We keep hearing the same thing from research fabs and pilot lines: they thin a few silicon wafers a day, and the big grinding lines are far too much machine for that. I'd like us to build a small automatic wafer grinder. The operator lays in one wafer by hand, shuts the lid, and the machine grinds it to the set thickness and stops. We expect to sell about 60 a year.

It has to take wafers of 100, 125, 150 and 200 mm, bare or taped to the standard 200 film frame (296 outside, 250 bore, 1.2 thick). Changing size mustn't mean swapping heavy parts. The usual job takes 0.4 mm off, and customers want at least four wafers an hour. Thickness should stay within 2 µm across a wafer and ±4 µm from wafer to wafer. Reckon with 300 N of thrust in a heavy cut. The rooms are held at 20 to 25 °C, within ±1. Wafers should be loaded standing, 800 to 1,000 mm off the floor.

The usual spot is 800 wide and 2,000 deep with a service aisle on each side. That counts everything hanging on the machine, but not supply hoses and cables. The floor takes 1,500 kg. On site there's 200 V three-phase at 32 A, dry air at 0.5 MPa, 5 L/min of deionised water, 2 L/min of cooling water, and a 100 mm exhaust hose from overhead. Nobody may be able to reach the wheel while it turns, even after a power cut. If the air fails at full speed, the machine has to stop without wrecking itself. And keep the slurry off the drives.

**Design reasoning**

## What two micrometres and 300 N ask for

Four wafers an hour leaves 900 s each. Taking 390 µm at 1 µm/s and the last 10 µm at 0.05 µm/s needs 390 + 200 = 590 s. One spindle, one chuck and hand loading are therefore enough.

The feed position alone can't hold ±4 µm. If the column runs 1 °C warmer than what it carries, the 536 mm from chuck face to feed-screw bearing grow 536 × 0.011 = 5.9 µm. The wafer has to be measured while it is ground.

## From the operator's hands to the wheel

| Choice | Taken | Rejected, and why |
|---|---|---|
| Grinding motion | Wafer turns; the wheel's rim crosses its centre and only feeds down | Wafer passing to and fro under the wheel: contact length, force and deflection change along each pass |
| Loading | Chuck slides 402 mm from the lid back to the wheel | Turntable with two chucks: two frame clamps, 344 across their knobs, sweep 688; frame and covers take 110. That is 798 of 800 before any clearance |
| Spindle bearings | Air films | Ball bearings: stiffer, but their running error and heat go straight into the 2 µm |
| Wafer sizes | One chuck with four vacuum zones | Four chucks: each must be ground true in place after every swap |
| Lid | Two folding leaves | One leaf 441 long strikes the overhanging control panel more than 20° short of upright, and falls shut |

The chuck loads at y 300 and the spindle stands at y 800. The carriage has 430 of travel. The head has 120; it meets the chuck face after 116, which leaves 4 for segment wear.

## The stiff loop, and a cabinet that stays out of it

Bed, column, head and carriage are grey iron. Each slide has two size 25 profile rails, four blocks and a 25 x 5 ball screw. The column is hollow, with sides and back 26 thick. Solid, it would weigh 0.32 × 0.32 × 0.905 × 7,200 = 667 kg against an estimated 245, and would break the floor limit.

A welded tube cage stands on the bed's foot lugs on eight M10 screws. It carries covers and equipment only, so a slammed door doesn't load the column.

The 0.75 kW Z motor pushes 2.39 × 2π × 0.9 / 0.005 = 2,700 N. The head weighs about 130 kg, or 1,275 N, and a brake in the motor holds it without power.

## A spindle on 0.015 mm of air

The shaft runs in two journals, 70 in diameter and 65 long, bored in one bronze bush. A collar of 116 runs between two bronze thrust plates. All films are 0.015. The motor is built in: 5.9 N m at 6,800 rpm (712 rad/s) is 4.2 kW. Cooling water runs round the stator.

The air jets are plain 0.4 holes, the finest our shop drills. That costs stiffness: an estimated 37 N/µm at the segments, so 300 N lifts them 300 / 37 = 8.1 µm. The slow last cut and a dwell must let this spring back.

## One chuck, four wafers and a frame

Porous alumina plates fill four pockets that end at 92, 115, 136 and 196, inside the flat or notch of each wafer size. One PEEK screw in the table's side shuts off the outer zones one by one.

The film frame lies 5 below the chuck face. With a frame fitted, the clamp's tabs stay 1.3 below the face, so the wheel passes over them.

The chuck's bearing stands on one fixed post and two differential screws, M20 x 1.5 and M14 x 1.25, giving 0.25 a turn. They set the lean that evens out the wafer.

Two probes read the surface, one 41 from the chuck's centre, on every wafer size, the other 103 out, on the chuck's rim or the tape that covers it. The difference is the thickness.

## Slurry on one side, hands on the other

A stainless pan with a 60 high coaming, two bellows and a chamber with a curtained doorway are there to keep the spray off the slides. A spring throws the lid's bolt. Only current draws it, and that comes from the inverter's standstill output through a controller contact. After a power cut the lid stays shut. Behind the switched side doors, each chamber hatch is held by twelve screws.

## Pieces and how 60 a year are made

At this volume no stamping tools or casting dies pay.

| Pieces | Material | Process, and what it asks |
|---|---|---|
| Bed, column, spindle holder | Cast iron GJL-300 | Cast from foam patterns, relieved, milled; raised pads keep cutting local |
| Carriage | Cast iron GJL-300 | Sand cast; sides keep their 2° draft |
| Spindle shaft, wheel mount | Stainless 420 | Turned, hardened, ground; the shaft's journals and rotor seat have reliefs at their shoulders |
| Spindle housing, stator sleeve | Stainless 304 | Turned from hollow bar |
| Journal bush, thrust plates | Bronze CuSn12 | Turned from cast tube; honed or lapped |
| Chuck frame, porous plates | Alumina | Pressed, fired, ground, lapped |
| Pan, chamber, table cover | Stainless 304, 2 mm | Laser-cut, bent, welded |
| Panels, doors, roof | Steel DC01, 1.5 mm | Laser-cut, bent, coated; inside bends 1.5, relieved corners |
| Cage | Steel S235 tube, 40 x 40 x 3 | Sawn, drilled in jigs, welded |

Bought: rails, ball screws, servo motors and drives, the chuck's crossed roller bearing, rotary unions, gauges, bellows, valves, diamond segments and controls.

## Order of assembly

1. Fit the Y slide to the bed, then the carriage with the chuck's motor, then the chuck's bearing and belt.
2. Square the column to the Y rails and bolt it. Ream both dowel holes through its foot into the bed, and pin it.
3. Fit the Z slide and spindle holder.
4. Fit pan, table cover, bellows, chuck, gauges and chamber.
5. Lower in the spindle, built apart; add mount and wheel from the side.
6. Lower the cage over everything, then fit services, wiring, hood, fascia, doors, panels and roof.
7. Balance the rotor, set the chuck's lean, grind the chuck in place and prove the interlocks.

## Check against the brief

| Target | Verdict |
|---|---|
| Four wafer sizes, film frame | Met: the zones end at 92 to 196, inside each wafer; the 296 frame lies on a seat 300 across |
| Grinds to the set thickness and stops | Gauges, drives and controller are in the model; the control program has still to be written and tested |
| No heavy parts to swap | Met: one screw, 41 / 1.25 = 33 turns at most |
| 0.4 mm off, four an hour | 590 s of grinding on paper; to be tested |
| 2 µm within a wafer, ±4 µm between, in a room within ±1 °C | To be tested |
| 300 N thrust | Feed (2,700 N) and chuck bearing (50.9 kN static) carry it; the spindle's air films are the weak point, to be tested |
| 800 x 2,000 | Met: about 710 x 1,780 over the air gun's coil and supply hose, door levers and rear fittings |
| 1,500 kg | Met by estimate: 1,300 kg dry; to be weighed |
| Loading at 800 to 1,000 | Met: 900 |
| 200 V, 32 A | Met: inverter 15, servo drives 4 and control 1 make 20 A reckoned |
| Air, water, exhaust | Connections provided; flows to be tested |
| Wheel out of reach | Not met: the lid stays bolted, but after a power cut, or once a side door is opened, the wheel may still turn when a hatch's twelve screws are out |
| Air failure | Not met if the mains fail too; otherwise to be tested, and tight |
| Drives dry | To be tested |

**Power cut.** On air films and without a brake the wheel may run on for minutes, long enough to undo a hatch. Opening a side door does the same, as its switch drops the contactors that feed the inverter. Each side door must get a sprung lock like the lid's, released by the same standstill output, which has to be checked for three coils. Where they sit on the cage, how their bolts meet the doors and how they are wired has still to be worked out. The model that follows has neither these locks nor the braking without mains named below, and can't be released until both are in.

**Air failure.** Braking takes 6 s, and the spindle draws an estimated 1.6 L/s. A receiver of 4.5 L, 460 long, would give 4.5 × 2 = 9 L of free air between 5 and 3 bar. That is 5.6 s at full flow and somewhat longer as the flow falls, with next to nothing for noticing the loss. The receiver is therefore 680 long and holds 6.7 L, for 13.4 / 1.6 = 8.4 s. A slow loss drains it before it is noticed, so the pressure switch must trip above 3 + 6 × 1.6 / 6.7 = 4.4 bar. It is set to 4.6, which leaves 1.6 × 6.7 / 1.6 = 6.7 s. Air and mains failing together is not covered. A power cut can stop the site's compressor too, so the inverter must also brake without mains, on the spindle's own energy; how its 24 V is kept up has to be worked out.

**Other trade-offs.** The first critical speed is an estimated 9,400 rpm against 7,000. The drain's bore starts 2.5 above the pan's floor, so a shallow pool stays; rinsing only thins its slurry, and the rest has to be wiped out. Looped over the floor of the right aisle, the air gun's supply hose could trip someone even under a cover. It therefore lies under the machine and comes up right below the gun's coil, no further than 364 from the machine's middle, where the aisle starts at 400. The upper back panel must come off again to tighten the exhaust sleeve's upper clip.

design.py (build123d, millimetres) builds the pieces and their assembly, and ends with product, the parts list, where each made piece names the folder of its shop programs. Its other words: bodies: what moves as one, the first standing still; joins: how the copies of a body hold; joints: a tree, each at 0 in the pose drawn; stops: copies that meet at the end of a range; loops: pins that close a linkage; couples: gears, screws, belts and cables; cables: drawn only; order: each copy with the way it comes from, and how far; show: about six seconds of the product at work; along: threaded on before the wire is fixed; slings: cloth or cord fast to two bodies; carries: the load of its use; yearly: how many are made in a year; spec: the ratings, loads, sizes and flows of such a product; drives: what moves each axis; tools: tool points with their payload; unit: two parts of one bought reducer or screw; harnesses: wires and cables with their ends, holds and runs, cut to length; tolerances: datums, sizes and fits that matter, by piece. Part 1 of 15:

FILE: design.py
"""Single-spindle automatic wafer grinder for wafers of 100 to 200 mm.

x runs across, y from the front face backward, z up from the floor."""
import math
from collections import namedtuple

from build123d import *


# ---------------------------------------------------------------- sizes

# Cabinet
WIDTH, DEPTH, HEIGHT = 600, 1700, 1780
SIDE = WIDTH / 2
SHEET = 1.5  # covers; every inside bend radius is one thickness
SKIRT_Z, LOWER_TOP, WAIST_Z, UPPER_TOP = 70, 891, 896, 1746
ROOF_LIP = 27
ROOF_SEAL, DOOR_SEAL = (25, 10), (12, 4)  # foam strips: width and thickness
SEAM_Y, SEAM = 1115, 4
PANEL_DEPTH, DOOR_DEPTH = 15, 12  # returns of the pans
WRAP = 10.5  # the end panels turn the corner by this much
SIDE_START = WRAP + 2
LATCH_W, LATCH_H, LATCH_DEPTH = 20, 34, 20
LOW_LATCH_Z, HIGH_LATCH_Z = 678, 1034
HATCH_X, HATCH_Z, HATCH_W, HATCH_H, HATCH_GAP = 223, 467.5, 133, 198, 2.5
LOCK_Y, LOCK_Z, LOCK_GRIP = 652, 1650, 24.1
PIVOT_IN = 6  # a door's axis from its face and from its rear edge
DOOR_SWING, HINGE_Z = 103, (1000, 1620)
STIFFENER_L, STIFFENER_W = 400, 40
TOWER_X, TOWER_Y, TOWER_D, TOWER_BODY, TOWER_LENS = -211, 560, 30, 218, 34
KEY_PLUG_DROP = 30
BACKING, HATCH_STUDS, HATCH_STUD_EDGE = (HATCH_W - 13, 44), 90, 12
HINGE_HOLES, HINGE_REACH, STIFFENER_GAP, BUFFER_Y, DOOR_SWITCH_Y, DOOR_SWITCH_Z = 20, 20, 36, 555, 600, 1715
SWITCH_SPAN = 30  # leaves 4 between a guard's switch and its actuator
STAY_Y, STAY_REACH, STAY_EYE, STAY_SWING = (885, 700), 12, 8, 100  # a door's stay: its lugs on the cage and on the door
ROOF_HOLES, SPIGOT_CIRCLE, SPIGOT_FLANGE, SPIGOT_FUNNEL, SPIGOT_H = 300, 122, (136, 12), (56, 25), 60
VENT_SLOT, VENT_PITCH, UTILITY_WINDOW_H, ISOLATOR_WINDOW = (50, 5), (56, 10), 100, 84

# Fascia
FASCIA_Y, FASCIA_LOW_Y, FASCIA_BACK, FASCIA_R = 366, 482, 510, 10
CHIN_Z, CHIN_ROOT_Z, FASCIA_FOOT = 1332, 1269, 1085.5
SCREEN_AT, SCREEN_W, SCREEN_H, SCREEN_PROUD = (-22, 1502), 298, 210, 8
GLASS_W, GLASS_H = 219, 162
SCREEN_CUT = (SCREEN_W - 13, SCREEN_H - 13)
READOUT_AT, READOUT, READOUT_CUT = (-208, 1461), 43, 36
STOP_AT, STOP_TRAVEL = (-208, 1369), 5
LAMP_AT, KEY_OFFSET = (171, 1363), 55
RECESS_AT, RECESS_W, RECESS_H, RECESS_DEPTH = (198, 1512.5), 83, 186, 30
METER_PITCH, METER_W, METER_H, METER_PORTS, METER_RISE, METER_STUB = 35, 25, 154, 130, 2.5, 16
METER_DEPTH, METER_AXIS, METER_SCALE, POINTER_AT = 24, 14.5, 2 * METER_PORTS - METER_H, -14
METER_SEAT, FLOAT_D, NEEDLE_THREAD, NEEDLE_TURNS = 7, 7.8, (6, 0.5), 8
METER_SOCKET, METER_PAD = Pos(0, 0, -8) * Rot(180, 0, 0), (270, 1440)  # the M8 plug of a meter's low-flow contact, and its cable's tie
FLOAT_TRAVEL = METER_SCALE - math.sqrt(FLOAT_D ** 2 - METER_SEAT ** 2)
FASCIA_LUG_Z, RECESS_FLANGE, RECESS_STUDS = (1320, 1660), 20, (50, RECESS_H + 24)

# Hood and lid; s runs up the slope from its front edge
HOOD_FRONT_Z, HOOD_TOP_Z, SLOPE, HOOD_R = 956, 1084, 15, 8
SLOPE_END = (HOOD_TOP_Z - HOOD_FRONT_Z) / math.tan(math.radians(SLOPE))
LID_W, LID_DEPTH, LID_GAP = 556, 10, 2.5
LID_FRONT_S, LID_MID_S, LID_REAR_S = 41, 245, 482
REAR_PIN, MID_PIN, GUIDE_PIN = (486, 3), (LID_MID_S, -12.5), (20, -12.5)  # s, and height over the slope
FOLD = 168  # the open lid lies past centre
WINDOW_W, WINDOW_H, WINDOW_R, WINDOW_S, WINDOW_LAP = 384, 108, 18, (143.5, 351), 13
HANDLE_S, HANDLE_SPAN, HANDLE_RISE, HANDLE_D = 220, 150, 28, 9
TRACK_X, TRACK_T, ARM_T, PIN_FLATS, PIN_RELIEF = 282, 6, 4, 10, (6.9, 1.2)
LID_ARM = ((-8, -8, 6), (55, -8, 3), (55, 9), (26, 9), (26, 1.5), (14, 1.5), (6, 8, 3), (-8, 8, 6))  # its corners, from the guide pin
PIN_D, PIN_THREAD, TRACK_EDGE = 6, (8, 0.75), 12
WINDOW_T, WINDOW_SEAL_T, WINDOW_GAP, PANE_R, WINDOW_STUD_PITCH, LID_SWITCH_S, HOOD_SCREW_Y = 3, 1, 0.8, 10, 170, 27, (130, 290, 450)
GUN_OUT, GUN_Y, GUN_Z, GUN_GRIP = 20, 20, 924, 45
BOLT_AT, BOLT_D, BOLT_STROKE, LID_LOCK, LID_LOCK_HOLES = (430, -45), 8, 8, (-75, 15, 30, 28), (-64, -18)  # the case's ends, height and depth
KEEPER_X, KEEPER_T, KEEPER = -264, 4, ((-11, -11, 8), (11, -11, 8), (30, 43.5), (-11, 43.5))  # its corners, from the bolt
CHEEK_FLANGE, SHIELD_HOLE, SHIELD_HOLE_AT, SHIELD_BORE = 481, 14, (16, 36), 7

# Cage
TUBE, TUBE_WALL = 40, 3
CAGE_X = SIDE - PANEL_DEPTH - TUBE / 2
CAGE_IN = CAGE_X - TUBE / 2
FRONT_Y, REAR_Y, PLATE_Y = PANEL_DEPTH + TUBE / 2, DEPTH - PANEL_DEPTH - TUBE / 2, 1400
SILL_Z, RAIL_Z, TOP_RAIL_Z, CAGE_TOP = 160, WAIST_Z - TUBE / 2, 1720, HEIGHT - SHEET
SHORT_REACH, LONG_REACH, LUG_T = 30, 52, 4
PLATE_T, TUBE_CAP_GAP = 2.5, 0.1
CAGE_HOLES, TAB_W, TAB_END, BACK_LATCH_X = 70, 30, 12, 140
LOW_HOOK_Y, HIGH_HOOK_Y, END_HOOK_X, HOOK_DROP, HOOK_HOLE = (150, 980, 1200, 1580), (1200, 1580), 180, 25, 7.3

# Bed and column
BED_X, BED_FRONT, BED_BACK, BED_Z, BED_WALL = 195, 110, 1370, 90, 25
DECK_X, DECK_Z, DECK_T, SEAT_Z = 240, 640, 35, 645
TROUGH_X, TROUGH_BACK, TROUGH_Z = 135, 985, 530
FOOT_X, FOOT_Y, FOOT_D = 226, (505, 1290), 120
COLUMN_X, COLUMN_Y, COLUMN_DEPTH, COLUMN_TOP, COLUMN_WALL = 160, 1020, 325, 1550, 26
COLUMN_FOOT_X, COLUMN_FOOT_T, COLUMN_BOLT_X, CHANNEL_X, PAD = 215, 40, 186, 50, 5
CABLE_WAY_X, CABLE_WAY_Z, CABLE_WAY = 15, 560, (100, 64)
CAST_R, CORE_R, RIB, DRAFT, SPOT_FACE = 6, 15, 20, 2, 2
FOOT_THREAD, FOOT_BOSS, STANDOFF_BOSS, CAGE_PAD, RAIL_SEAT = (24, 2), 56, 26, (26, 96), (20, 25)
BED_WINDOW_W, REAR_WINDOW, BED_WINDOW_Z, BED_WINDOW_R, BED_CORE_D = 200, (-130, 40), (210, 430), 40, 160
MOTOR_WAY, WELL_D, WELL_Y = (64, 52), 150, 185  # cored ways for the cables
COLUMN_RIBS, COLUMN_FRONT_WALL, COLUMN_R, COLUMN_WINDOW, COLUMN_WINDOW_R, COLUMN_WINDOW_Z = (290, 590), 40, 20, 140, 30, (150, 450, 750)
COLUMN_BOLT_Y, DOWEL_Y, DOWEL_D, DOWEL_L, DOWEL_SUNK = (35, 120, 210, 295), 165, 12, 60, 20
DOWEL_HOLE, DOWEL_THREAD = DOWEL_D - 0.02, (6, 16)  # one reamer passes through column and bed; the puller's thread and its depth

# Slides
Y_STROKE, Z_STROKE, LEAD = 430, 120, 5
GUIDE_H, RAIL_W, RAIL_H, RAIL_PITCH, RAIL_EDGE, BLOCK_L, BLOCK_HOLES = 40, 23, 22, 60, 4, 84, 35  # profile rail, size 25
Y_RAIL_X, Y_RAIL_MID, Y_RAIL_L, Y_BLOCKS = 160, 542.5, 780, (-85, 140)
Z_RAIL_X, Z_RAIL_MID, Z_RAIL_L, Z_BLOCKS = 110, 1312, 440, (50, 260)
NUT_RISE, SUPPORT_RISE, NUT_HOUSING_L = 55, 34, 45  # the screw's axis from the slide and from the supports' seat
Y_SCREW_X, Y_SHOULDER, Y_THREAD, Y_NUT, Y_FLANGE = -85, 720, 540, 475, 124
Z_SHOULDER, Z_THREAD, Z_NUT, Z_FLANGE = 1436, 220, 30, 128
NUT_D, NUT_FLATS, NUT_FLANGE_T = 40, 48, 10
NUT_CIRCLE, NUT_BOLTS, NUT_HOUSING_W, NUT_HOUSING_LOW, NUT_HOUSING_HOLES = 51, (0, 45, 135, 180, 225, 315), 70, 27, (48, 24)  # ball nut to DIN 69051-5
RAIL_GRIP, BLOCK_GRIP, HOUSING_GRIP = 13, 28, 26  # what lies under the screws' heads
SUPPORT_HOLES, SUPPORT_ROWS, SUPPORT_H, THRUST_PAIR_L, TAIL_SEAT, COUPLING_AT = 70, (10, 29), 50, 47, 6, {"Y": 108, "Z": 115}  # supports BK20 and BF20
Y_MOUNT_W, Y_MOUNT_TOP, Y_MOUNT_L, Y_MOUNT_HOLES, Y_MOUNT_ROWS = 76, 36, 52, 58, (-24, -42)
Z_MOUNT_W, Z_MOUNT_Y, Z_MOUNT_HOLES, Z_MOUNT_ROWS, MOUNT_R = 156, (-45, 63), 130, (8, 50), 6
SENSOR_OUT, SENSOR_BRACKET, SENSOR_HOLES, SENSOR_ROW = 6.5, (24, 29, 11), 13, 20  # bracket: width, foot, and height over the sensor
SENSOR_TONGUE = (16, 30)  # width of the bracket where the spindle holder's flank passes it, and from what height
MOUNT_T, MOUNT_FOOT, SENSOR_RISE, SENSOR_GAP = 14, 8, 55, 2.5
STOP_W, STOP_L, STOP_H, STOP_NOSE, BUFFER_W, BUFFER_T = 20, 30, 60, 11, 18, 6
Servo = namedtuple("Servo", "square bolts hole spigot flange shaft out length sockets")
SERVO_Y, SERVO_Z, SERVO_CHUCK = Servo(60, 70, 5.5, 50, 7.5, 14, 30, 100, 180), Servo(80, 90, 6.6, 70, 8, 19, 35, 150, 0), Servo(80, 90, 6.6, 70, 8, 19, 35, 112, -90)
CHAIN_X, CHAIN_Y, CHAIN_R, CHAIN_LINK, CHAIN_W, CHAIN_END, CHAIN_RUN = 55, 445, 48, 23, 48, 30, 30
CHAIN_HOLES, CARRIER_HOLES, CARRIER_GRIP, CHAIN_CHEEK, CHEEK_SCREW_Z = 26, 18, 26, 6.5, -33
COMB, COMB_L, COMB_T = (4, 10), 14, 2.5  # strain relief at the chain's ends: fingers and their pitch

# Chuck unit
CHUCK_Y, CHUCK_Z, CHUCK_LAND, CHUCK_D = 300, 900, 210, 222  # wafer chuck 200
CHUCK_T, CHUCK_FLANGE, CHUCK_FLANGE_T, CHUCK_PILOT, POROUS_T, GLUE_GAP = 22, 256, 10, 40, 8, 0.1
ZONES = ((0, 92), (96, 115), (119, 136), (140, 196))  # for wafers of 100, 125, 150 and 200: each ends 1 or more inside the flat or notch of SEMI M1
SELECTOR_D, SELECTOR_Z, SELECTOR_TURN, SELECTOR_TIP, SELECTOR_L, SELECTOR_STROKE = 6, -12, 30, 88, 61, 41
SELECTOR_GROOVE, SELECTOR_SLOT = (4.4, 1.8, 3.2), (1.2, 2)
SELECTOR_SOCKET, SELECTOR_CORE, SELECTOR_LEAD_IN = 51, 6.8, 15  # depth and core of the tapped mouth; angle of the O-ring's lead-in to ISO 3601-2
SELECTOR_THROAT = SELECTOR_SOCKET + (SELECTOR_CORE - SELECTOR_D) / 2 / math.tan(math.radians(SELECTOR_LEAD_IN))
ZONE_GROOVE, SEAL_GROOVE, TAB_T, TAB_SINK = (4, 1.5), (2.7, 1.6), 2.5, 6.8  # grooves: width and depth
FRAME_SEAT_D, FRAME_SEAT_H, CLAMP_D = 300, 17, 330  # film frame 200, 1.2 thick; without one, the clamp's tabs lie on the seat
TABLE_D, TABLE_T, HUB_D, HUB_H, HUB_SEAL, CHUCK_SEAL = 290, 25, 112, 38, 76, 190
BEARING_BORE, BEARING_D, BEARING_H = 80, 165, 22
RING_D, RING_H, POST_H, POST_CIRCLE = 250, 42, 50, 215
POST_FLATS, POST_THREAD, POST_STUD, POST_SHOULDER, POST_RELIEF = 27, (20, 1.5), 22, 14, (17.7, 3)
TILT_AT, TILT_THREAD, TILT_NECK, TILT_Z, TILT_HEAD = (116, 128), (14, 1.25), 12, (-20, 5, 8, 76), (8, 9)  # heights of foot, shoulder, neck and top; head: flats and height
DRAW_AT, DRAW_SPRINGS, EAR_GRIP, EAR_WELL, EAR_R = (134, 110), (16, 8.2, 6.5), 26, 18, 12  # six disc springs, 7.5 high when free
RING_EAR = ((100, 20), (146, 100, EAR_R), (146, 122, EAR_R), (126, 146, EAR_R), (104, 146, EAR_R), (66, 76))
CARRIAGE_X, CARRIAGE_FRONT, CARRIAGE_BACK, CARRIAGE_T = 188, -148, 215, 35
UNION_BORE, MOTOR_WINDOW_R, EYE_X, EYE_Y = 60, 9, 130, 25
PULLEY_KEY, MOTOR_PLATE_T = (12, 8), 8
MOTOR_PLATE, TENSION_HOLES, TENSION_SLOT, KEY_H, KEY_DEPTH, SET_SCREW_Z = (90, 150), (56, 132), 8, 7, 4, -14
OUTER_RING_CIRCLE, INNER_RING_CIRCLE, RING_SCREWS, RING_BORE = 148, 97, 10, 134  # crossed roller bearing RU124
POST_GRIP, OUTER_RING_GRIP, INNER_RING_GRIP, TABLE_GRIP, FRAME_SEAT_GRIP = 26, 16.6, 32, 18, 12
PULLEY_BORE, CHUCK_NECK, HUB_PILOT, PILOT_H, UNION_THREAD, UNION_DEPTH = 30, 50, 30, 6, (16, 1.5), 23
TABLE_CIRCLE, CHUCK_CIRCLE, FRAME_SEAT_CIRCLE, TABLE_SKIRT, ZONE_FEED_D = 66, 236, 276, (4, 15), 2.5
CHUCK_GROOVE, CHUCK_FEED_D, CHUCK_BEVEL = (4, 2), 3, 3
CHUCK_HOLE = 7  # for M6, ISO 273 coarse: the pilot alone centres the chuck
TAB_BORE, TAB_ARC, TAB_CIRCLE, TAB_SCREW_ARC, TAB_R, CLAMP_FOOT, KNOB_Z, KNOB_L = 282, 22, 314, 14, 3, 0.8, 7.8, 18
KNOB_POCKET, KNOB_RELEASE, FRAME_FLATS, FRAME_PIN = (6.5, 4, 8.3), 3.6, 276, (3, 8, 1)  # pocket: diameter, depth and height; pin: diameter, length and what stands proud
BELT_PITCH, BELT_TEETH, MOTOR_TEETH, CHUCK_TEETH, BELT_CENTRES, BELT_RISE = 5, 110, 24, 72, 150.11, 26
GUARD_X, GUARD_FRONT, GUARD_BACK, GUARD_H, GUARD_FOOT, GUARD_ROWS, FENCE_X, FENCE_Y = 82, 74, 208, 44, 20, (160, 195), 72, 66
TABLE_TOP = CHUCK_Z - CHUCK_T
BEARING_TOP = TABLE_TOP - TABLE_T - HUB_H
CARRIAGE_Z = SEAT_Z + GUIDE_H
CARRIAGE_TOP = CARRIAGE_Z + CARRIAGE_T
UNION_SEAT, UNION_HOLES, UNION_PORT = 45, 86, Pos(30, 0, 59)  # a rotary union's torque arm and port from the shaft's end
UNION_PILOT, UNION_NUT, UNION_BEARING, UNION_BUSH, SPACER_H, PEG_H = (18, 6), 8, (32, 28, 35), (16, 10, 6), 70, 10
UNION_DRAIN = Rot(0, 0, -45) * Pos(34, 0, 18) * Rot(0, 90, 0)

# Wet chamber
WET = 2  # stainless sheet
PAN_X, PAN_FRONT, PAN_BACK, PAN_Z, PAN_TOP = 243, 60, 1010, 728, 894
WELL_X, WELL_FRONT, WELL_BACK, COAMING_H = 150, 140, 960, 60
STANDOFF_X, STANDOFF_Y, STANDOFF_SEAL, STANDOFF_RECESS = 222, (160, 606, 960), (10, 1.5), 1.2
PILLAR_FLATS, STUD_L, STUD_RELIEF = {"Pan standoff": 17, "Cover pillar": 14}, 14, (6.2, 2.5)
BELLOWS_W, BELLOWS_H, BELLOWS_FOLD, BELLOWS_FOLDS, BELLOWS_Z = 400, 75, 30, 12, 755
GLIDE_W, GLIDE_H, GLIDE_L, GLIDE_PLAY = 6, 22, 800, 0.3
COVER_END_RELIEF = 2  # the folds ride on the glides; the steel ends of the table cover pass over them
COVER_FRONT, COVER_BACK, COLLAR_D, COVER_PLUG_D = -150, 200, 168, 44
COVER_Z = BELLOWS_Z + BELLOWS_H
CHAMBER_X, CHAMBER_FRONT, CHAMBER_Z, CHAMBER_TOP = PAN_X - WET, 489, 830, 1082
ACCESS_Z, ACCESS_W, ACCESS_H = 984, 320, 138
GAUGE_Z, GAUGE_HEADS, PROBE_REACH, PROBE_PIVOT, PROBE_LIFT, PROBE_SWING = 912, ((-200, 637), (-155, 680)), 120, (15, 0, 16), 3, 2.2
EXHAUST_X, EXHAUST_Y, EXHAUST_Z, EXHAUST_D, EXHAUST_TOP, SPIGOT_D = -200, 1520, 975, 63.5, 1590, 97
EXHAUST_SLEEVE, SLEEVE_LAP, SLEEVE_FREE = 72, 40, 110  # a hose takes up what pipe and roof stand out of line
DRAIN_X, DRAIN_Z, DRAIN_D, DRAIN_HOSE, UTILITY_Z = 220, 747, 32, 39, 265
NOZZLE_X, NOZZLE_Y, NOZZLE_D, NOZZLE_WALL, NOZZLE_R = 185, 735, 8, 1, 24
NOZZLE_LINE = ((0, 0, -10), (0, 0, -147), (-80, 0, -167))  # from the chamber's roof
LEAK_AT = (-170, 620)  # the water union drains through the chamber's roof
EXHAUST_R, EXHAUST_WALL, DRAIN_WALL, COLLAR_WALL, EXHAUST_FLANGE, FLANGE_T = 190, 2, 1.5, 3, (74, 100), 4
GASKET, GASKET_GAP, PANE = 2, 1.7, 5  # flat rubber, free and squeezed
STUD_THREAD, STUD_DEPTH, PILLAR_X, PILLAR_Y, COLLAR_H = (8, 1.25), 18, 125, (-115, 170), 18
BELLOWS_HOLES, BELLOWS_LIP, BELLOWS_LIP_W, BELLOWS_FLANGE = (-100, 100, -175, 175), 18, 380, 3
GAUGE_AT, GAUGE_POST, GAUGE_POST_HOLES, GAUGE_POST_GRIP, PEDESTAL_HOLES, PEDESTAL_GRIP = (-220, 588), (28, 80), 60, 164, 24, 73
GAUGE_PLATE = ((-14, -40), (20, -40), (97, 68), (97, 108), (28, 108), (-14, 66))  # its corners, from the post
GAUGE_PLATE_T, GAUGE_PLATE_HOLES, GAUGE_HOLES = 8, (14, 32), 36
CHAMBER_SCREW_Y, CHAMBER_LAP, DOORWAY_Z, NOTCH_X, NOTCH_Z = (540, 750, 960), 24, 925, (97, 233), 958
ACCESS_R, ACCESS_LAP, ACCESS_SCREWS, WIPER_D, WIPER_CIRCLE = 10, 18, 5, 202, 186
FOAM, FOAM_GAP, SHOULDER_D = 3, 2, 5.5  # a hatch's gasket, free and as far as the screws' shoulders let it be squeezed
CURTAIN_W, CURTAIN_Z, CURTAIN_HEM, CURTAIN_HEAD, CURTAIN_SCREWS, CURTAIN_PITCH, STRIP_H = 474, 968, 840, 12, 6, 88, 62
CURTAIN_ARCH = (364, 905)  # the table passes under it: width and height
PROBE_UNION_X, GAUGE_GLAND_X, LEAD_IN_Z = (-222, -198), -174, PAN_TOP + 15
EXHAUST_HOLES, STUB_L, DRAIN_BEND_Y, DRAIN_BEND_R = (48, 80), 70, 1495, 100

# Grinding head; heights in the spindle count from its nose
SPINDLE_Y, NOSE_Z, HOLDER_Z = 800, 1075, 1215
HOLDER_D, HOLDER_BORE, HOLDER_H, HOLDER_FLOOR = 256, 216, 310, 30
SLIDER_X, SLIDER_T, WING_X, WING_T, EAR = 136, 35, 84, 28, (135, 175)
WEB_X, HOSE_WINDOW, KEY_WINDOW = 75, (70, 55, 265, 25), (76, 56)  # hose window: width, foot, top and corner radius
SLIDER_Y = COLUMN_Y - GUIDE_H
SPINDLE_D, SPINDLE_FLANGE, JOURNAL, AIR_GAP, WATER_BORE = 160, 210, 70, 0.015, 8
CAP_T, CAP_PILOT, CAP_NIP, THRUST_D, THRUST_T, THRUST_COLLAR, THRUST_AIR = 15, 3, 0.2, 132, 20, 116, 124
THRUST_CHAMBER, JET_D, JET_FEED, JET_L = (128, 88, 2), 0.4, 3, 2
BUSH_D, BUSH_L, BUSH_BOND, BUSH_RELIEF, BUSH_LAND, AIR_CHAMBER = 96, 173, 0.03, 73, 9, 108
JOURNAL_L, JOURNAL_Z, LOW_VENT_Z, THRUST_SEAL = 65, (10, 108), 6.5, 76  # heights from the bush's foot
JET_EDGE, JETS_IN_ROW, THRUST_JET_CIRCLE, THRUST_JET_COUNT, AIR_GALLERY_D, AIR_INLET_D, AIR_PASSAGE_D, VENT_D = 12, 12, 94, 30, 6, 7, 3.3, 5
NOSE_CIRCLE, NOSE_GRIP, TIE_CIRCLE, EYE_CIRCLE, SPINDLE_CIRCLE, SPINDLE_FLANGE_T = 146, 6, 124, 132, 186, 20
NOSE_PILOT, ROTOR_SHOULDER, SHAFT_TAIL, SHOULDER_R, RUN_OUT_DEPTH, RUN_OUT_W, RUN_OUT_R = 30, 48, 30, 2, 2, 4, 1.5
COOLING_D, COOLING_FLAT, COOLING_W, COOLING_Z = 140, 70.5, 24, (49, 77, 105, 133)
HOUSING_TOP, SLEEVE_H, SLEEVE_D, SLEEVE_FOOT, SEAL_Z, SEAL_ROOT, SEAL_W = 245, 170, 150, 12, (25, 157), 145.3, 4
STATOR_D, ROTOR_D, ROTOR_BORE, MOTOR_GAP, CORE_Z, CORE_L, LAMINATION, SHAFT_TOP = 110, 65.6, 40, 0.5, 274, 100, 0.35, 446
CAP_LIP, SLINGER_D, SLINGER_HUB, SLINGER_SKIRT, SLINGER_HOLES = (36, 5), 52, 9, (40, 5), 8
SLOTS, SLOT_MOUTH, SLOT_TOP, SLOT_FLOOR, SLOT_R, TOOTH = 24, 2, 34, 46.5, 1.5, 4.2
LINER, CUFF, WEDGE_W, WEDGE_T, WINDING_HEAD, WINDING_D = 0.25, 2, 4, 0.8, 22, (72, 104)
BARS, BAR_D, BAR_HOLE, BAR_CIRCLE, END_RING = 18, 5, 5.1, 58, (65.5, 49, 10)
SPINDLE_AMPS, SPINDLE_CABLE, LEAD_R, SOCKET_H, SOCKET_THREAD = 19, 12, 42, 20, (20, 1.5, 8)
FLANGE_Z = HOLDER_Z + HOLDER_FLOOR - NOSE_Z
WHEEL_D, WHEEL_BODY, WHEEL_PILOT, WHEEL_T, WHEEL_MOUNT_T, SHAFT_OUT = 200, 204, 150, 22, 22, 10
SEGMENTS, SEGMENT_W, SEGMENT_H, SEGMENT_ROOT, FEED_CIRCLE = 24, 4, 5, 2, 160
MOUNT_CIRCLE, MOUNT_GRIP, WHEEL_CIRCLE, WHEEL_GRIP, WHEEL_PILOT_H, PILOT_R, MOUNT_SEAL = 50, 17, 176, 15, 4, 0.8, 20
WATER_WELL, WATER_WAY_D, WATER_WAY_Z, WATER_JET_D, WATER_WAYS = (14, 5), 4.2, 9, 3, 6
TRIM_HOLES, TRIM_Z, TRIM_DEPTH = 12, 14, 15  # M6 in the mount's rim
WHEEL_Z = NOSE_Z - SHAFT_OUT - WHEEL_MOUNT_T - WHEEL_T - SEGMENT_H
GRIND_Y = SPINDLE_Y - (WHEEL_D - SEGMENT_W) / 2 - CHUCK_Y  # carriage travel that puts the segments over the chuck's centre
WAFER_T, THINNED_T = 0.725, 0.325

# Air, water, vacuum and oil
G18, G14 = (9.73, 0.907), (13.16, 1.337)  # pipe threads G1/8 and G1/4: diameter and pitch
Fitting = namedtuple("Fitting", "thread tube flats")
FITTINGS = {"Inlet fitting": Fitting(G14, 10, 17), "Line fitting": Fitting(G18, 8, 14), "Gun fitting": Fitting(G18, 6, 13), "Pilot fitting": Fitting(G18, 4, 13)}
FITTING_H, CHECK_VALVE_H, PORT_DEPTH, BULKHEAD_OUT, BULKHEAD_IN = 20, 36, 10, 24, 22
MANIFOLD_H, MANIFOLD_DEPTH, STATION, GALLERY_D, GALLERY_Z = 36, 45, 36, 8, 12
THROTTLE_D, THROTTLE_Z = 1, 20  # holds the air that blows a wafer free to 45 L/min
HOSE_BORES = {4: 2.5, 6: 4, 8: 5, 10: 6.5, 12: 9}
EJECTOR_TUBE, EJECTOR_UNION, EJECTOR_UNION_FLATS = 12, 22, 27  # the ejector's exhaust is wide, as back pressure spoils the vacuum
RECEIVER_AT, RECEIVER_D, RECEIVER_L, RECEIVER_RISE, RECEIVER_HOLES = (224, 1320), 120, 680, 68, (18, 720)  # if the air fails, it keeps the bearing over 3 bar for the 6 s that braking takes
VALVE_THREAD, VALVE_DEPTH, VALVE_Z, VALVE_BORE, VALVE_FEED, VALVE_SEAL = (24, 1.5), 11, 22, 4, 8.5, 1.2
VALVE_COLLAR, COLLAR_SEAL = (32, 3), (25, 1.5)
TRAY_X, TRAY_L, TRAY_DEPTH, TRAY_LIP, LEAK_SENSOR = 32, 408, 30, 32, (28, 12, 24)
SHELF_Z, SHELF_RIM, SHELF_GAP, SHELF_SCREW_Y, SHELF_SCREW_Z = 872, 22, (1, 7.5), (1470, 1570), 13
SHELF_WAYS = ((-140, -116, 0, 28), (-CAGE_X, -210, 185, 240))  # for the service harness and the mains cable; y from the plates
ELBOW_RISE, ELBOW_REACH, OIL_PITCH, OIL_REACH, OIL_BODY = 12, 18.5, 14, 20, 14
HOLDER_PITCH, HOLDER_RISE, HOLDER_TOP = 18, 11, 16
RISER_Y, RISER_Z, FEED_Y, FEED_Z = 1115, (960, 1400), 1290, 775  # the rows of hose holders on the column
TROUGH_HOLDS, TROUGH_END_HOLD, HEAD_HOLD = (620, 900), (103, 220), (-9, 295)
MOUNT_H, MOUNT_SCREW, BRACKET_Y, BRACKET = 7, -11, 1240, (150, 60, 45)  # tie mounts; the cable bracket on the column: width, foot, height

# Electrics
DRIVE_Z, POWER_Z, CONTROL_Z, TERMINAL_Z = 1570, 1302, 1105, 945
DUCT_X, DUCT_Z, DUCT_W, DUCT_H, SLOT_PITCH, SLOT_W = (-135, 225), (1010, 1205, 1400), 30, 80, 20, 14
LEVEL_DUCT, UPRIGHT_DUCT = DUCT_X[1] - DUCT_X[0] - DUCT_W - 4, DUCT_Z[2] - DUCT_Z[0] + DUCT_W
CONTROL_TIER, POWER_TIER, FIELD_TIER, FRONT_TIER = 16, 34, 52, 70  # how far each kind of wiring lies from the plate
BOARD, BOARD_HOLES, BOARD_X, BOARD_T, BOARD_RISE = (100, 140), ((-45, 45), (-65, 0, 65)), -65, 1.6, 10
MAINS_D, GUSSET, PAD_SIZE, SOCKET_RECESS, BOND_Y = 14, 60, 19, 2, 1520
DOOR_BOND, PANEL_BOND_X, PANEL_BOND_Y, PANEL_BOND_Z, BOND_LOOP = (1060, 1180, 1420), 190, 1205, 1100, 90  # on a door: y, and z on the post and on the door
EARTH_COLLAR, EARTH_RING_T = (10, 3.5), 1.2  # the collar holds a ring terminal's barrel clear of the sheet
ELECTRIC_PLATE, ELECTRIC_AT, ELECTRIC_HOLES = (390, 860), (45, 1308), (-130, 20, 170)
SERVICE_PLATE, SERVICE_AT, SERVICE_HOLES, HOSE_WAY = (400, 734), (-40, 507), (-220, -40, 140), (50, 80)
UTILITY_PLATE, UTILITY_HOLES, INLET_PITCH = (2 * CAGE_X + 30, 140), 110, 55
ISOLATOR_PLATE, ISOLATOR_X, ISOLATOR_Z, ISOLATOR_HOLES, ISOLATOR_OFFSET = (130, 100), -215, 1250, (-35, 60, 155), -18
LINE_FILTER, LINE_FILTER_AT, LINE_FILTER_HOLES, LINE_FILTER_POLES, LINE_TIER = (120, 64, 56), (-115, 132), (60, 80), 14, 29.5
RESISTOR, RESISTOR_X, RESISTOR_HOLES = (170, 40, 20), 135, 186
INVERTER_X, LARGE_DRIVE_X, SMALL_DRIVE_X, INVERTER_HOLES, DRIVE_HOLES = -60, (65, 145), 205, (130, 220), 156
SHORT_RAIL_SHIFT, LONG_RAIL_PITCH, SHORT_RAIL_HOLES, DUCT_HOLES = 52, 140, 180, 280
PUMP_AT, PUMP_HOLES, FILTER_X, FILTER_Z, EJECTOR_X, EJECTOR_Z, FLOW_SWITCH_AT = (-130, 640), 197, -180, 375, -75, 200, (110, 615)
MANIFOLD_AT = {"Air manifold": (15, 290), "Chuck manifold": (13, 410), "Water manifold": (48, 690)}
FAN_X, FAN_Z, FAN_HOLES, FILTER_MAT_Z, LEAK_SENSOR_AT, TRAY_HOLES = 120, 1610, 105, WAIST_Z + 75, (117, -52), 248

# Screws: pitch, clearance hole, cap head, counterbore and key by thread
PITCH = {3: 0.5, 4: 0.7, 5: 0.8, 6: 1, 8: 1.25, 10: 1.5, 12: 1.75, 16: 2}
CLEARANCE = {3: 3.4, 4: 4.5, 5: 5.5, 6: 6.6, 8: 9, 10: 11, 12: 13, 16: 17.5}
HEAD = {3: 5.5, 4: 7, 5: 8.5, 6: 10, 8: 13, 10: 16, 12: 18, 16: 24}
COUNTERBORE = {4: 8, 5: 10, 6: 11, 8: 15, 10: 18, 16: 26}
KEY = {3: 2.5, 4: 3, 5: 4, 6: 5, 8: 6, 10: 8, 12: 10, 16: 14}
CAP, BUTTON, FLAT, KNURLED, SHOULDER = "ISO4762", "ISO7380", "ISO10642", "knurled thumb screw, stainless,", "socket shoulder screw, stainless,"
CLINCH = {4: (5.4, 7.9), 5: (6.4, 8.7)}  # shank and body of a self-clinching nut
STUD_HOLE = 5.8  # clears the flange of an M4 weld stud

# ---------------------------------------------------------------- places

RIGHT, LEFT, BACK, FRONT, UP, DOWN = (1, 0, 0), (-1, 0, 0), (0, 1, 0), (0, -1, 0), (0, 0, 1), (0, 0, -1)
BOTH = (-1, 1)
FLIP = Rot(180, 0, 0)
AT = {}  # every piece's copies
SCREWS = {}  # every set of screws; grip is the length from the head to the tapped face
Screws = namedtuple("Screws", "standard d length grip")


def at(x, y, z, axis=UP, across=None):
    """A place whose own z lies along axis. On an upright face its y points up."""
    across = across or (RIGHT if axis[2] else (-axis[1], axis[0], 0))
    return Location(Plane((x, y, z), x_dir=across, z_dir=axis))


def grid(places, xs, ys, z=0):
    return [place * Pos(x, y, z) for place in places for x in xs for y in ys]


def pair(span):
    return (-span / 2, span / 2)


def corners(places, spans, z=0):
    """Four places on a rectangle about each of these."""
    return grid(places, pair(spans[0]), pair(spans[1]), z)


def about(middle, span):
    return middle - span / 2, middle + span / 2


def row(count, pitch):
    return [(k - (count - 1) / 2) * pitch for k in range(count)]


def circle(place, d, count, z=0, start=0):
    return [place * Rot(0, 0, start + 360 * k / count) * Pos(d / 2, 0, z) for k in range(count)]


def each(places, step):
    return [place * step for place in places]


def together(places, *names):
    AT.update(dict.fromkeys(names, places))


def screws(name, standard, d, length, grip, places):
    SCREWS[name], AT[name] = Screws(standard, d, length, grip), places


def rail_holes(length):
    return row((length - 16) // RAIL_PITCH + 1, RAIL_PITCH)


OUTWARD = Rot(0, 90, 0)  # turns z onto x
SIDEWAYS = Rot(-90, 0, 0)  # turns z onto y

# Bed and column
AT["Bed"] = [Location()]
AT["Levelling foot"] = grid(AT["Bed"], pair(2 * FOOT_X), FOOT_Y)
AT["Foot nut"] = each(AT["Levelling foot"], Pos(0, 0, BED_Z) * FLIP)
AT["Column"] = [at(0, COLUMN_Y, SEAT_Z)]
AT["Column dowel"] = grid(AT["Column"], pair(2 * COLUMN_BOLT_X), [DOWEL_Y], -DOWEL_SUNK)
screws("Column screw", CAP, 16, 65, COLUMN_FOOT_T, grid(AT["Column"], pair(2 * COLUMN_BOLT_X), COLUMN_BOLT_Y, COLUMN_FOOT_T))

# Y and Z slides
CARRIAGE, HOLDER = at(0, CHUCK_Y, CARRIAGE_Z), at(0, SPINDLE_Y, HOLDER_Z)
Y_DRIVE = at(Y_SCREW_X, Y_SHOULDER, CARRIAGE_Z - NUT_RISE, FRONT)
Z_DRIVE = at(0, SLIDER_Y + NUT_RISE, Z_SHOULDER, DOWN)
AT["Carriage"], AT["Spindle holder"] = [CARRIAGE], [HOLDER]
AT["Y rail"] = [at(s * Y_RAIL_X, Y_RAIL_MID, SEAT_Z, UP, BACK) for s in BOTH]
AT["Z rail"] = [at(s * Z_RAIL_X, COLUMN_Y, Z_RAIL_MID, FRONT, UP) for s in BOTH]
AT["Y block"] = [at(s * Y_RAIL_X, CHUCK_Y + y, SEAT_Z, UP, BACK) for s in BOTH for y in Y_BLOCKS]
AT["Z block"] = [at(s * Z_RAIL_X, COLUMN_Y, HOLDER_Z + z, FRONT, UP) for s in BOTH for z in Z_BLOCKS]
for axis, drive, rail, length, nut, flange in (("Y", Y_DRIVE, Y_RAIL_L, Y_THREAD, Y_NUT, Y_FLANGE), ("Z", Z_DRIVE, Z_RAIL_L, Z_THREAD, Z_NUT, Z_FLANGE)):
    together([drive], f"{axis} ball screw", f"{axis} fixed support", f"{axis} thrust bearings")
    together([drive * Pos(0, 0, nut)], f"{axis} ball nut")
    together([drive * Pos(0, 0, length + TAIL_SEAT)], f"{axis} free support", f"{axis} tail bearing")
    together([drive * Pos(0, 0, -THRUST_PAIR_L) * FLIP], f"{axis} lock nut")
    together([drive * Pos(0, 0, -COUPLING_AT[axis])], f"{axis} coupling")
    together([drive * Pos(0, 0, -flange) * Rot(0, 0, 180 * (axis == "Z"))], f"{axis} motor", f"{axis} motor shaft")
    screws(f"{axis} rail screw", CAP, 6, 25, RAIL_GRIP, grid(AT[f"{axis} rail"], rail_holes(rail), [0], RAIL_GRIP))
    screws(f"{axis} block screw", CAP, 6, 35, BLOCK_GRIP, grid(AT[f"{axis} block"], pair(BLOCK_HOLES), pair(BLOCK_HOLES), GUIDE_H + BLOCK_GRIP))
    screws(f"{axis} support screw", CAP, 8, 65, SUPPORT_H, grid([drive * SIDEWAYS], pair(SUPPORT_HOLES), (*SUPPORT_ROWS, -length - TAIL_SEAT), SUPPORT_H - SUPPORT_RISE))
    screws(f"{axis} nut screw", CAP, 6, 20, NUT_FLANGE_T, [drive * Rot(0, 0, a) * Pos(NUT_CIRCLE / 2, 0, nut - NUT_FLANGE_T) * FLIP for a in NUT_BOLTS])
    screws(f"{axis} housing screw", CAP, 8, 40, HOUSING_GRIP, corners([drive * Pos(0, 0, nut + NUT_HOUSING_L / 2) * SIDEWAYS], NUT_HOUSING_HOLES, NUT_RISE + HOUSING_GRIP))
AT["Nut housing"] = AT["Y ball nut"] + AT["Z ball nut"]
AT["Y motor bracket"], AT["Z motor plate"] = AT["Y motor"], [at(0, SLIDER_Y + NUT_RISE, COLUMN_TOP)]
screws("Y motor screw", CAP, 5, 16, SERVO_Y.flange, circle(AT["Y motor"][0] * FLIP, SERVO_Y.bolts, 4, SERVO_Y.flange, 45))
screws("Z motor screw", CAP, 6, 20, SERVO_Z.flange, circle(AT["Z motor"][0] * FLIP, SERVO_Z.bolts, 4, SERVO_Z.flange, 45))
screws("Y bracket screw", CAP, 6, 20, MOUNT_FOOT, grid(each(AT["Y motor"], SIDEWAYS), pair(Y_MOUNT_HOLES), Y_MOUNT_ROWS, MOUNT_FOOT - SUPPORT_RISE))
screws("Z plate screw", CAP, 8, 30, MOUNT_T, grid(AT["Z motor plate"], pair(Z_MOUNT_HOLES), Z_MOUNT_ROWS, MOUNT_T))
EAR_X, STOP_REACH = (SLIDER_X + COLUMN_X) / 2, STOP_NOSE + BUFFER_T
AT["End stop"] = [*[at(Y_RAIL_X, CHUCK_Y + y + s * STOP_REACH, SEAT_Z, UP, (-s, 0, 0)) for s, y in zip(BOTH, (CARRIAGE_FRONT, CARRIAGE_BACK + Y_STROKE))],
                  *[at(EAR_X, COLUMN_Y, HOLDER_Z + z - s * STOP_REACH, FRONT, (s, 0, 0)) for s, z in zip(BOTH, (EAR[1], EAR[0] - Z_STROKE))]]
AT["Stop buffer"] = each(AT["End stop"], Pos(0, STOP_NOSE, (GUIDE_H + STOP_H) / 2) * SIDEWAYS)
screws("End stop screw", CAP, 12, 80, STOP_H, each(AT["End stop"], Pos(0, 0, STOP_H)))
together([at(-Y_RAIL_X, CHUCK_Y + CARRIAGE_FRONT - SENSOR_GAP, SEAT_Z + SENSOR_RISE, BACK), at(-EAR_X, COLUMN_Y - SENSOR_RISE, HOLDER_Z + EAR[1] + SENSOR_GAP, DOWN)], "Home sensor")
AT["Sensor bracket"] = each(AT["Home sensor"], Pos(0, -SENSOR_RISE, -SENSOR_OUT) * SIDEWAYS)
AT["Sensor nut"] = each(AT["Home sensor"], Pos(0, 0, -SENSOR_OUT)) + each(AT["Home sensor"], Pos(0, 0, -SENSOR_OUT - WET) * FLIP)
screws("Sensor screw", CAP, 4, 10, WET, grid(AT["Sensor bracket"], pair(SENSOR_HOLES), [SENSOR_ROW], WET))
together([at(CHAIN_X, CHAIN_Y, TROUGH_Z, UP, FRONT)], "Drag chain", "Chain bracket")
AT["Chain carrier"] = [at(CHAIN_X, CHAIN_Y - Y_STROKE / 2 + CHAIN_END / 2, CARRIAGE_Z, UP, LEFT)]
screws("Chain screw", BUTTON, 4, 10, COMB_T, grid(AT["Drag chain"], [-CHAIN_END / 2], pair(CHAIN_HOLES), COMB_T))
screws("Carrier screw", CAP, 5, 40, CARRIER_GRIP, grid(AT["Chain carrier"], pair(CARRIER_HOLES), [0], CARRIER_GRIP))
screws("Chain bracket screw", BUTTON, 4, 16, CHAIN_CHEEK, grid([AT["Chain carrier"][0] * at(s * CHAIN_W / 2, 0, CHEEK_SCREW_Z, (s, 0, 0)) for s in BOTH], pair(CARRIER_HOLES), [0]))

# Chuck drive
DECK = at(0, CHUCK_Y, CARRIAGE_TOP)
HUB, TABLE = at(0, CHUCK_Y, BEARING_TOP), at(0, CHUCK_Y, TABLE_TOP)
together([DECK * Pos(0, -POST_CIRCLE / 2)], "Tilt post", "Post nut")
AT["Tilt screw"] = grid([DECK], pair(2 * TILT_AT[0]), TILT_AT[1:])
AT["Draw spring"] = grid([DECK], pair(2 * DRAW_AT[0]), DRAW_AT[1:], POST_H + EAR_GRIP)
DRAW_GRIP = POST_H + EAR_GRIP + DRAW_SPRINGS[2]
screws("Draw screw", CAP, 8, 100, DRAW_GRIP, each(AT["Draw spring"], Pos(0, 0, DRAW_SPRINGS[2])))
AT["Bearing ring"] = [DECK * Pos(0, 0, POST_H)]
PUSH_HOLES = circle(Location(), OUTER_RING_CIRCLE, 2, start=90)
screws("Post screw", CAP, 10, 40, POST_GRIP, each(AT["Tilt post"], Pos(0, 0, POST_H + POST_GRIP)))
together([HUB * Pos(0, 0, -BEARING_H)], "Chuck bearing outer ring", "Chuck bearing inner ring")
screws("Outer ring screw", CAP, 5, 25, OUTER_RING_GRIP, circle(HUB, OUTER_RING_CIRCLE, RING_SCREWS, OUTER_RING_GRIP - BEARING_H))
AT["Chuck shaft"] = [HUB]
screws("Inner ring screw", CAP, 5, 50, INNER_RING_GRIP, circle(HUB, INNER_RING_CIRCLE, RING_SCREWS, INNER_RING_GRIP))
together([DECK * Pos(0, BELT_CENTRES, 0) * Rot(0, 0, -90)], "Chuck motor", "Chuck motor shaft", "Chuck motor plate")
screws("Chuck motor screw", CAP, 6, 16, SERVO_CHUCK.flange, circle(AT["Chuck motor"][0] * FLIP, SERVO_CHUCK.bolts, 4, SERVO_CHUCK.flange, 45))
screws("Belt tension screw", CAP, 6, 20, MOTOR_PLATE_T, corners(AT["Chuck motor"], TENSION_HOLES, MOTOR_PLATE_T))
together(each(AT["Chuck motor"], Pos(0, 0, BELT_RISE)), "Motor pulley", "Chuck belt")
AT["Chuck pulley"] = [DECK * Pos(0, 0, BELT_RISE) * Rot(0, 0, -90)]
AT["Pulley key"] = each(AT["Chuck pulley"], Pos(PULLEY_BORE / 2 - KEY_DEPTH, 0, -5) * OUTWARD)
AT["Pulley set screw"] = [AT[name][0] * Pos(0, r + 5, SET_SCREW_Z) * SIDEWAYS for name, r in (("Motor pulley", SERVO_CHUCK.shaft / 2), ("Chuck pulley", PULLEY_BORE / 2))]
EYE_HOLES = grid([DECK], pair(2 * EYE_X), [EYE_Y])
together([DECK], "Belt guard", "Belt fence")
screws("Guard screw", BUTTON, 4, 10, SHEET, grid([DECK], pair(FENCE_X), [SHEET + GUARD_FOOT / 2 - FENCE_Y], SHEET) + grid([DECK], pair(2 * GUARD_X + GUARD_FOOT), GUARD_ROWS, SHEET))
together([DECK * Pos(0, 0, UNION_NUT) * Rot(0, 0, 90) * FLIP], "Vacuum union", "Vacuum union rotor")
AT["Union peg"] = grid([CARRIAGE * FLIP], pair(UNION_HOLES), [0])
screws("Vacuum union screw", CAP, 5, 20, PEG_H, each(AT["Union peg"], Pos(0, 0, PEG_H)))

# Chuck and frame clamp
together([TABLE], "Table base", "Chuck frame", "Frame seat", "Clamp ring")
together([TABLE * Pos(0, 0, CHUCK_T - POROUS_T)], "Porous disc", "Porous ring 125", "Porous ring 150", "Porous ring 200")
AT["Hub O-ring"], AT["Chuck O-ring"] = [[TABLE * Pos(0, 0, z - SEAL_GROOVE[1] / 2)] for z in (-TABLE_T, 0)]
screws("Table screw", CAP, 6, 30, TABLE_GRIP, circle(TABLE, TABLE_CIRCLE, 6, TABLE_GRIP - TABLE_T))
SELECTOR_BORE = Rot(0, 0, SELECTOR_TURN) * Pos(TABLE_D / 2, 0, SELECTOR_Z) * OUTWARD
ZONE_FEEDS = [Rot(0, 0, SELECTOR_TURN) * Pos(sum(zone) / 4, 0) for zone in ZONES[1:]]
AT["Zone selector"] = [TABLE * SELECTOR_BORE * Pos(0, 0, SELECTOR_TIP - TABLE_D / 2)]
AT["Selector O-ring"] = each(AT["Zone selector"], Pos(0, 0, 2.5))
screws("Chuck screw", CAP, 6, 20, CHUCK_FLANGE_T, circle(TABLE, CHUCK_CIRCLE, 6, CHUCK_FLANGE_T))
screws("Frame seat screw", CAP, 4, 20, FRAME_SEAT_GRIP, circle(TABLE, FRAME_SEAT_CIRCLE, 4, FRAME_SEAT_GRIP, 45))
AT["Clamp tab"] = circle(TABLE, 0, 4, FRAME_SEAT_H, 45)
screws("Tab screw", FLAT, 3, 8, TAB_T, [tab * Rot(0, 0, a) * Pos(TAB_CIRCLE / 2, 0, TAB_T) for tab in AT["Clamp tab"] for a in pair(TAB_SCREW_ARC)])
screws("Clamp knob", KNURLED, 5, KNOB_L, 0, each(circle(TABLE, CLAMP_D, 2, KNOB_Z), OUTWARD))
KNOB_POCKETS = each(circle(Location(), FRAME_SEAT_D, 2, KNOB_POCKET[2]), OUTWARD)
AT["Frame pin"] = circle(TABLE, FRAME_FLATS + FRAME_PIN[0] + 0.4, 4, FRAME_SEAT_H + FRAME_PIN[2] - FRAME_PIN[1])  # at the film frame's four flats

# Spindle and wheel
SPINDLE = at(0, SPINDLE_Y, NOSE_Z)
SLEEVE = SPINDLE * Pos(0, 0, HOUSING_TOP)
WHEEL = SPINDLE * Pos(0, 0, -SHAFT_OUT - WHEEL_MOUNT_T)
together([SPINDLE], "Spindle housing", "Spindle shaft", "Nose cap")
AT["Thrust plate"] = [SPINDLE * Pos(0, 0, CAP_T), SPINDLE * Pos(0, 0, CAP_T + 3 * THRUST_T + 2 * AIR_GAP) * FLIP]
AT["Thrust spacer"] = [SPINDLE * Pos(0, 0, CAP_T + THRUST_T)]
AT["Thrust pin"] = [SPINDLE * Pos(-THRUST_AIR / 2, 0, CAP_T - 7)]
THRUST_TOP = CAP_T + 3 * THRUST_T + 2 * AIR_GAP
AT["Journal bush"] = [SPINDLE * Pos(0, 0, THRUST_TOP)]
AT["Thrust O-ring"] = each(AT["Thrust plate"], Pos(0, 0, SEAL_GROOVE[1] / 2))
AIR_CHAMBERS = [about(THRUST_TOP + z + JOURNAL_L / 2, JOURNAL_L - 2 * BUSH_LAND) for z in JOURNAL_Z]
AIR_INLET_Z = sum(AIR_CHAMBERS[1]) / 2
AIR_GALLERY = Pos(BUSH_D / 2 + 7, 0, THRUST_TOP) * FLIP
VENTS = [at(0, -d / 2, z, FRONT) for d, z in ((SPINDLE_D, CAP_T + 1.5 * THRUST_T), (SPINDLE_D, THRUST_TOP + LOW_VENT_Z))] + [at(-SPINDLE_FLANGE / 2, 0, FLANGE_Z + SPINDLE_FLANGE_T / 2, LEFT)]
BUSH_VENTS = [Pos(0, 0, -THRUST_TOP) * vent * Pos(0, 0, (BUSH_D - d) / 2) for vent, d in zip(VENTS[1:], (SPINDLE_D, SPINDLE_FLANGE))]
JOURNAL_JETS = [jet * OUTWARD for foot in JOURNAL_Z for z in (JET_EDGE, JOURNAL_L - JET_EDGE) for jet in circle(Location(), JOURNAL - 0.5, JETS_IN_ROW, foot + z, 180 / JETS_IN_ROW)]
THRUST_JETS = each(circle(Location(), THRUST_JET_CIRCLE, THRUST_JET_COUNT, THRUST_T, 180 / THRUST_JET_COUNT), FLIP)
THRUST_HOLES, WATER_JETS, SPINDLE_EYES = circle(Location(), THRUST_AIR, 2), circle(Location(), FEED_CIRCLE, WATER_WAYS), circle(Location(), EYE_CIRCLE, 2, CAP_T)

screws("Nose screw", CAP, 5, 16, NOSE_GRIP, circle(SPINDLE * FLIP, NOSE_CIRCLE, 8, NOSE_GRIP + CAP_PILOT - CAP_T, 22.5))
AT["Stator sleeve"], AT["Cooling jacket"], AT["End cap"] = [SLEEVE], [SLEEVE * Pos(0, 0, SLEEVE_FOOT)], [SLEEVE * Pos(0, 0, SLEEVE_H)]
AT["Jacket O-ring"] = [SLEEVE * Pos(0, 0, z) for z in SEAL_Z]
MOTOR = SPINDLE * Pos(0, 0, CORE_Z)
together([MOTOR], "Stator core", "Stator winding", "Rotor core")
together(circle(MOTOR, 0, SLOTS), "Slot liner", "Slot wedge")
AT["Rotor bar"] = circle(MOTOR, BAR_CIRCLE, BARS)
AT["Rotor end ring"] = [MOTOR * FLIP, MOTOR * Pos(0, 0, CORE_L)]
screws("Tie screw", CAP, 8, 200, SLEEVE_H + CAP_T, circle(SLEEVE, TIE_CIRCLE, 4, SLEEVE_H + CAP_T, 45))
AT["Spindle socket"] = each(AT["End cap"], Pos(0, LEAD_R, CAP_T))
together([SPINDLE * Pos(0, 0, SHAFT_TOP) * Rot(0, 0, -90)], "Water union", "Water union rotor")
AT["Slinger"] = [SPINDLE * Pos(0, 0, SHAFT_TOP - SLINGER_HUB)]
SLINGER_TRIMS = each(circle(Location(), SLINGER_D, SLINGER_HOLES, SLINGER_HUB / 2), OUTWARD)
AT["Slinger screw"] = each(circle(AT["Slinger"][0], SHAFT_TAIL + 2 * 8, 2, SLINGER_HUB / 2), OUTWARD)
AT["Union spacer"] = grid(AT["End cap"], pair(UNION_HOLES), [0], CAP_T)
screws("Water union screw", CAP, 5, 80, SPACER_H, each(AT["Union spacer"], Pos(0, 0, SPACER_H)))
AT["Union bush"] = grid(AT["Vacuum union"] + AT["Water union"], [0], pair(UNION_HOLES), UNION_SEAT)  # each union rides on its rotor; rubber on two pegs only keeps it from turning
screws("Spindle screw", CAP, 10, 40, SPINDLE_FLANGE_T, circle(SPINDLE, SPINDLE_CIRCLE, 6, FLANGE_Z + SPINDLE_FLANGE_T, 30))
AT["Spindle fitting"] = [SPINDLE * Pos(SPINDLE_D / 2, 0, z) * OUTWARD for z in (AIR_INLET_Z, HOUSING_TOP + COOLING_Z[0], HOUSING_TOP + COOLING_Z[-1])]  # air; cooling in, out
together([WHEEL], "Wheel mount", "Wheel body")
screws("Mount screw", CAP, 8, 30, MOUNT_GRIP, circle(WHEEL * FLIP, MOUNT_CIRCLE, 6, MOUNT_GRIP - WHEEL_MOUNT_T, 30))
screws("Wheel screw", CAP, 6, 25, WHEEL_GRIP, circle(WHEEL * FLIP, WHEEL_CIRCLE, 6, WHEEL_GRIP, 30))
AT["Mount plug"] = each(circle(WHEEL, WHEEL_BODY - 2, WATER_WAYS, WATER_WAY_Z), OUTWARD)
MOUNT_TRIMS = each(circle(Location(), WHEEL_BODY, TRIM_HOLES, TRIM_Z, 180 / TRIM_HOLES), OUTWARD)
AT["Balance screw"] = [WHEEL * hole * Pos(0, 0, -1) for hole in MOUNT_TRIMS[::3]]  # chosen by length and moved after each wheel change
AT["Mount O-ring"] = [SPINDLE * Pos(0, 0, -SHAFT_OUT - PILOT_H - SEAL_GROOVE[1] / 2)]
AT["Diamond segment"] = circle(WHEEL, 0, SEGMENTS, -WHEEL_T - SEGMENT_H)

# Pan, bellows and chamber
AT["Pan standoff"] = grid(AT["Bed"], [-STANDOFF_X], STANDOFF_Y[::2], SEAT_Z) + grid(AT["Bed"], [STANDOFF_X], STANDOFF_Y, SEAT_Z)
AT["Gauge pedestal"], AT["Gauge post"] = [at(*GAUGE_AT, SEAT_Z)], [at(*GAUGE_AT, PAN_Z + WET)]
screws("Pedestal screw", CAP, 8, 90, PEDESTAL_GRIP, grid(AT["Gauge pedestal"], [0], pair(PEDESTAL_HOLES), PEDESTAL_GRIP))
screws("Gauge post screw", CAP, 8, 180, GAUGE_POST_GRIP, grid(AT["Gauge post"], [0], pair(GAUGE_POST_HOLES), GAUGE_POST_GRIP - WET))
AT["Standoff O-ring"] = each(AT["Pan standoff"] + grid(AT["Gauge pedestal"], [0], pair(GAUGE_POST_HOLES)), Pos(0, 0, PAN_Z - SEAT_Z - STANDOFF_RECESS / 2))
AT["Drain pan"], AT["Pan front"], AT["Pan back"] = [at(0, PAN_FRONT, PAN_Z)], [at(0, PAN_FRONT, PAN_Z, FRONT)], [at(0, PAN_BACK, PAN_Z, BACK)]
AT["Coaming"] = circle(at(0, (WELL_FRONT + WELL_BACK) / 2, PAN_Z + WET), 0, 2)
AT["Bellows glide"] = grid(AT["Coaming"][:1], pair(-2 * WELL_X - WET), [0], COAMING_H)
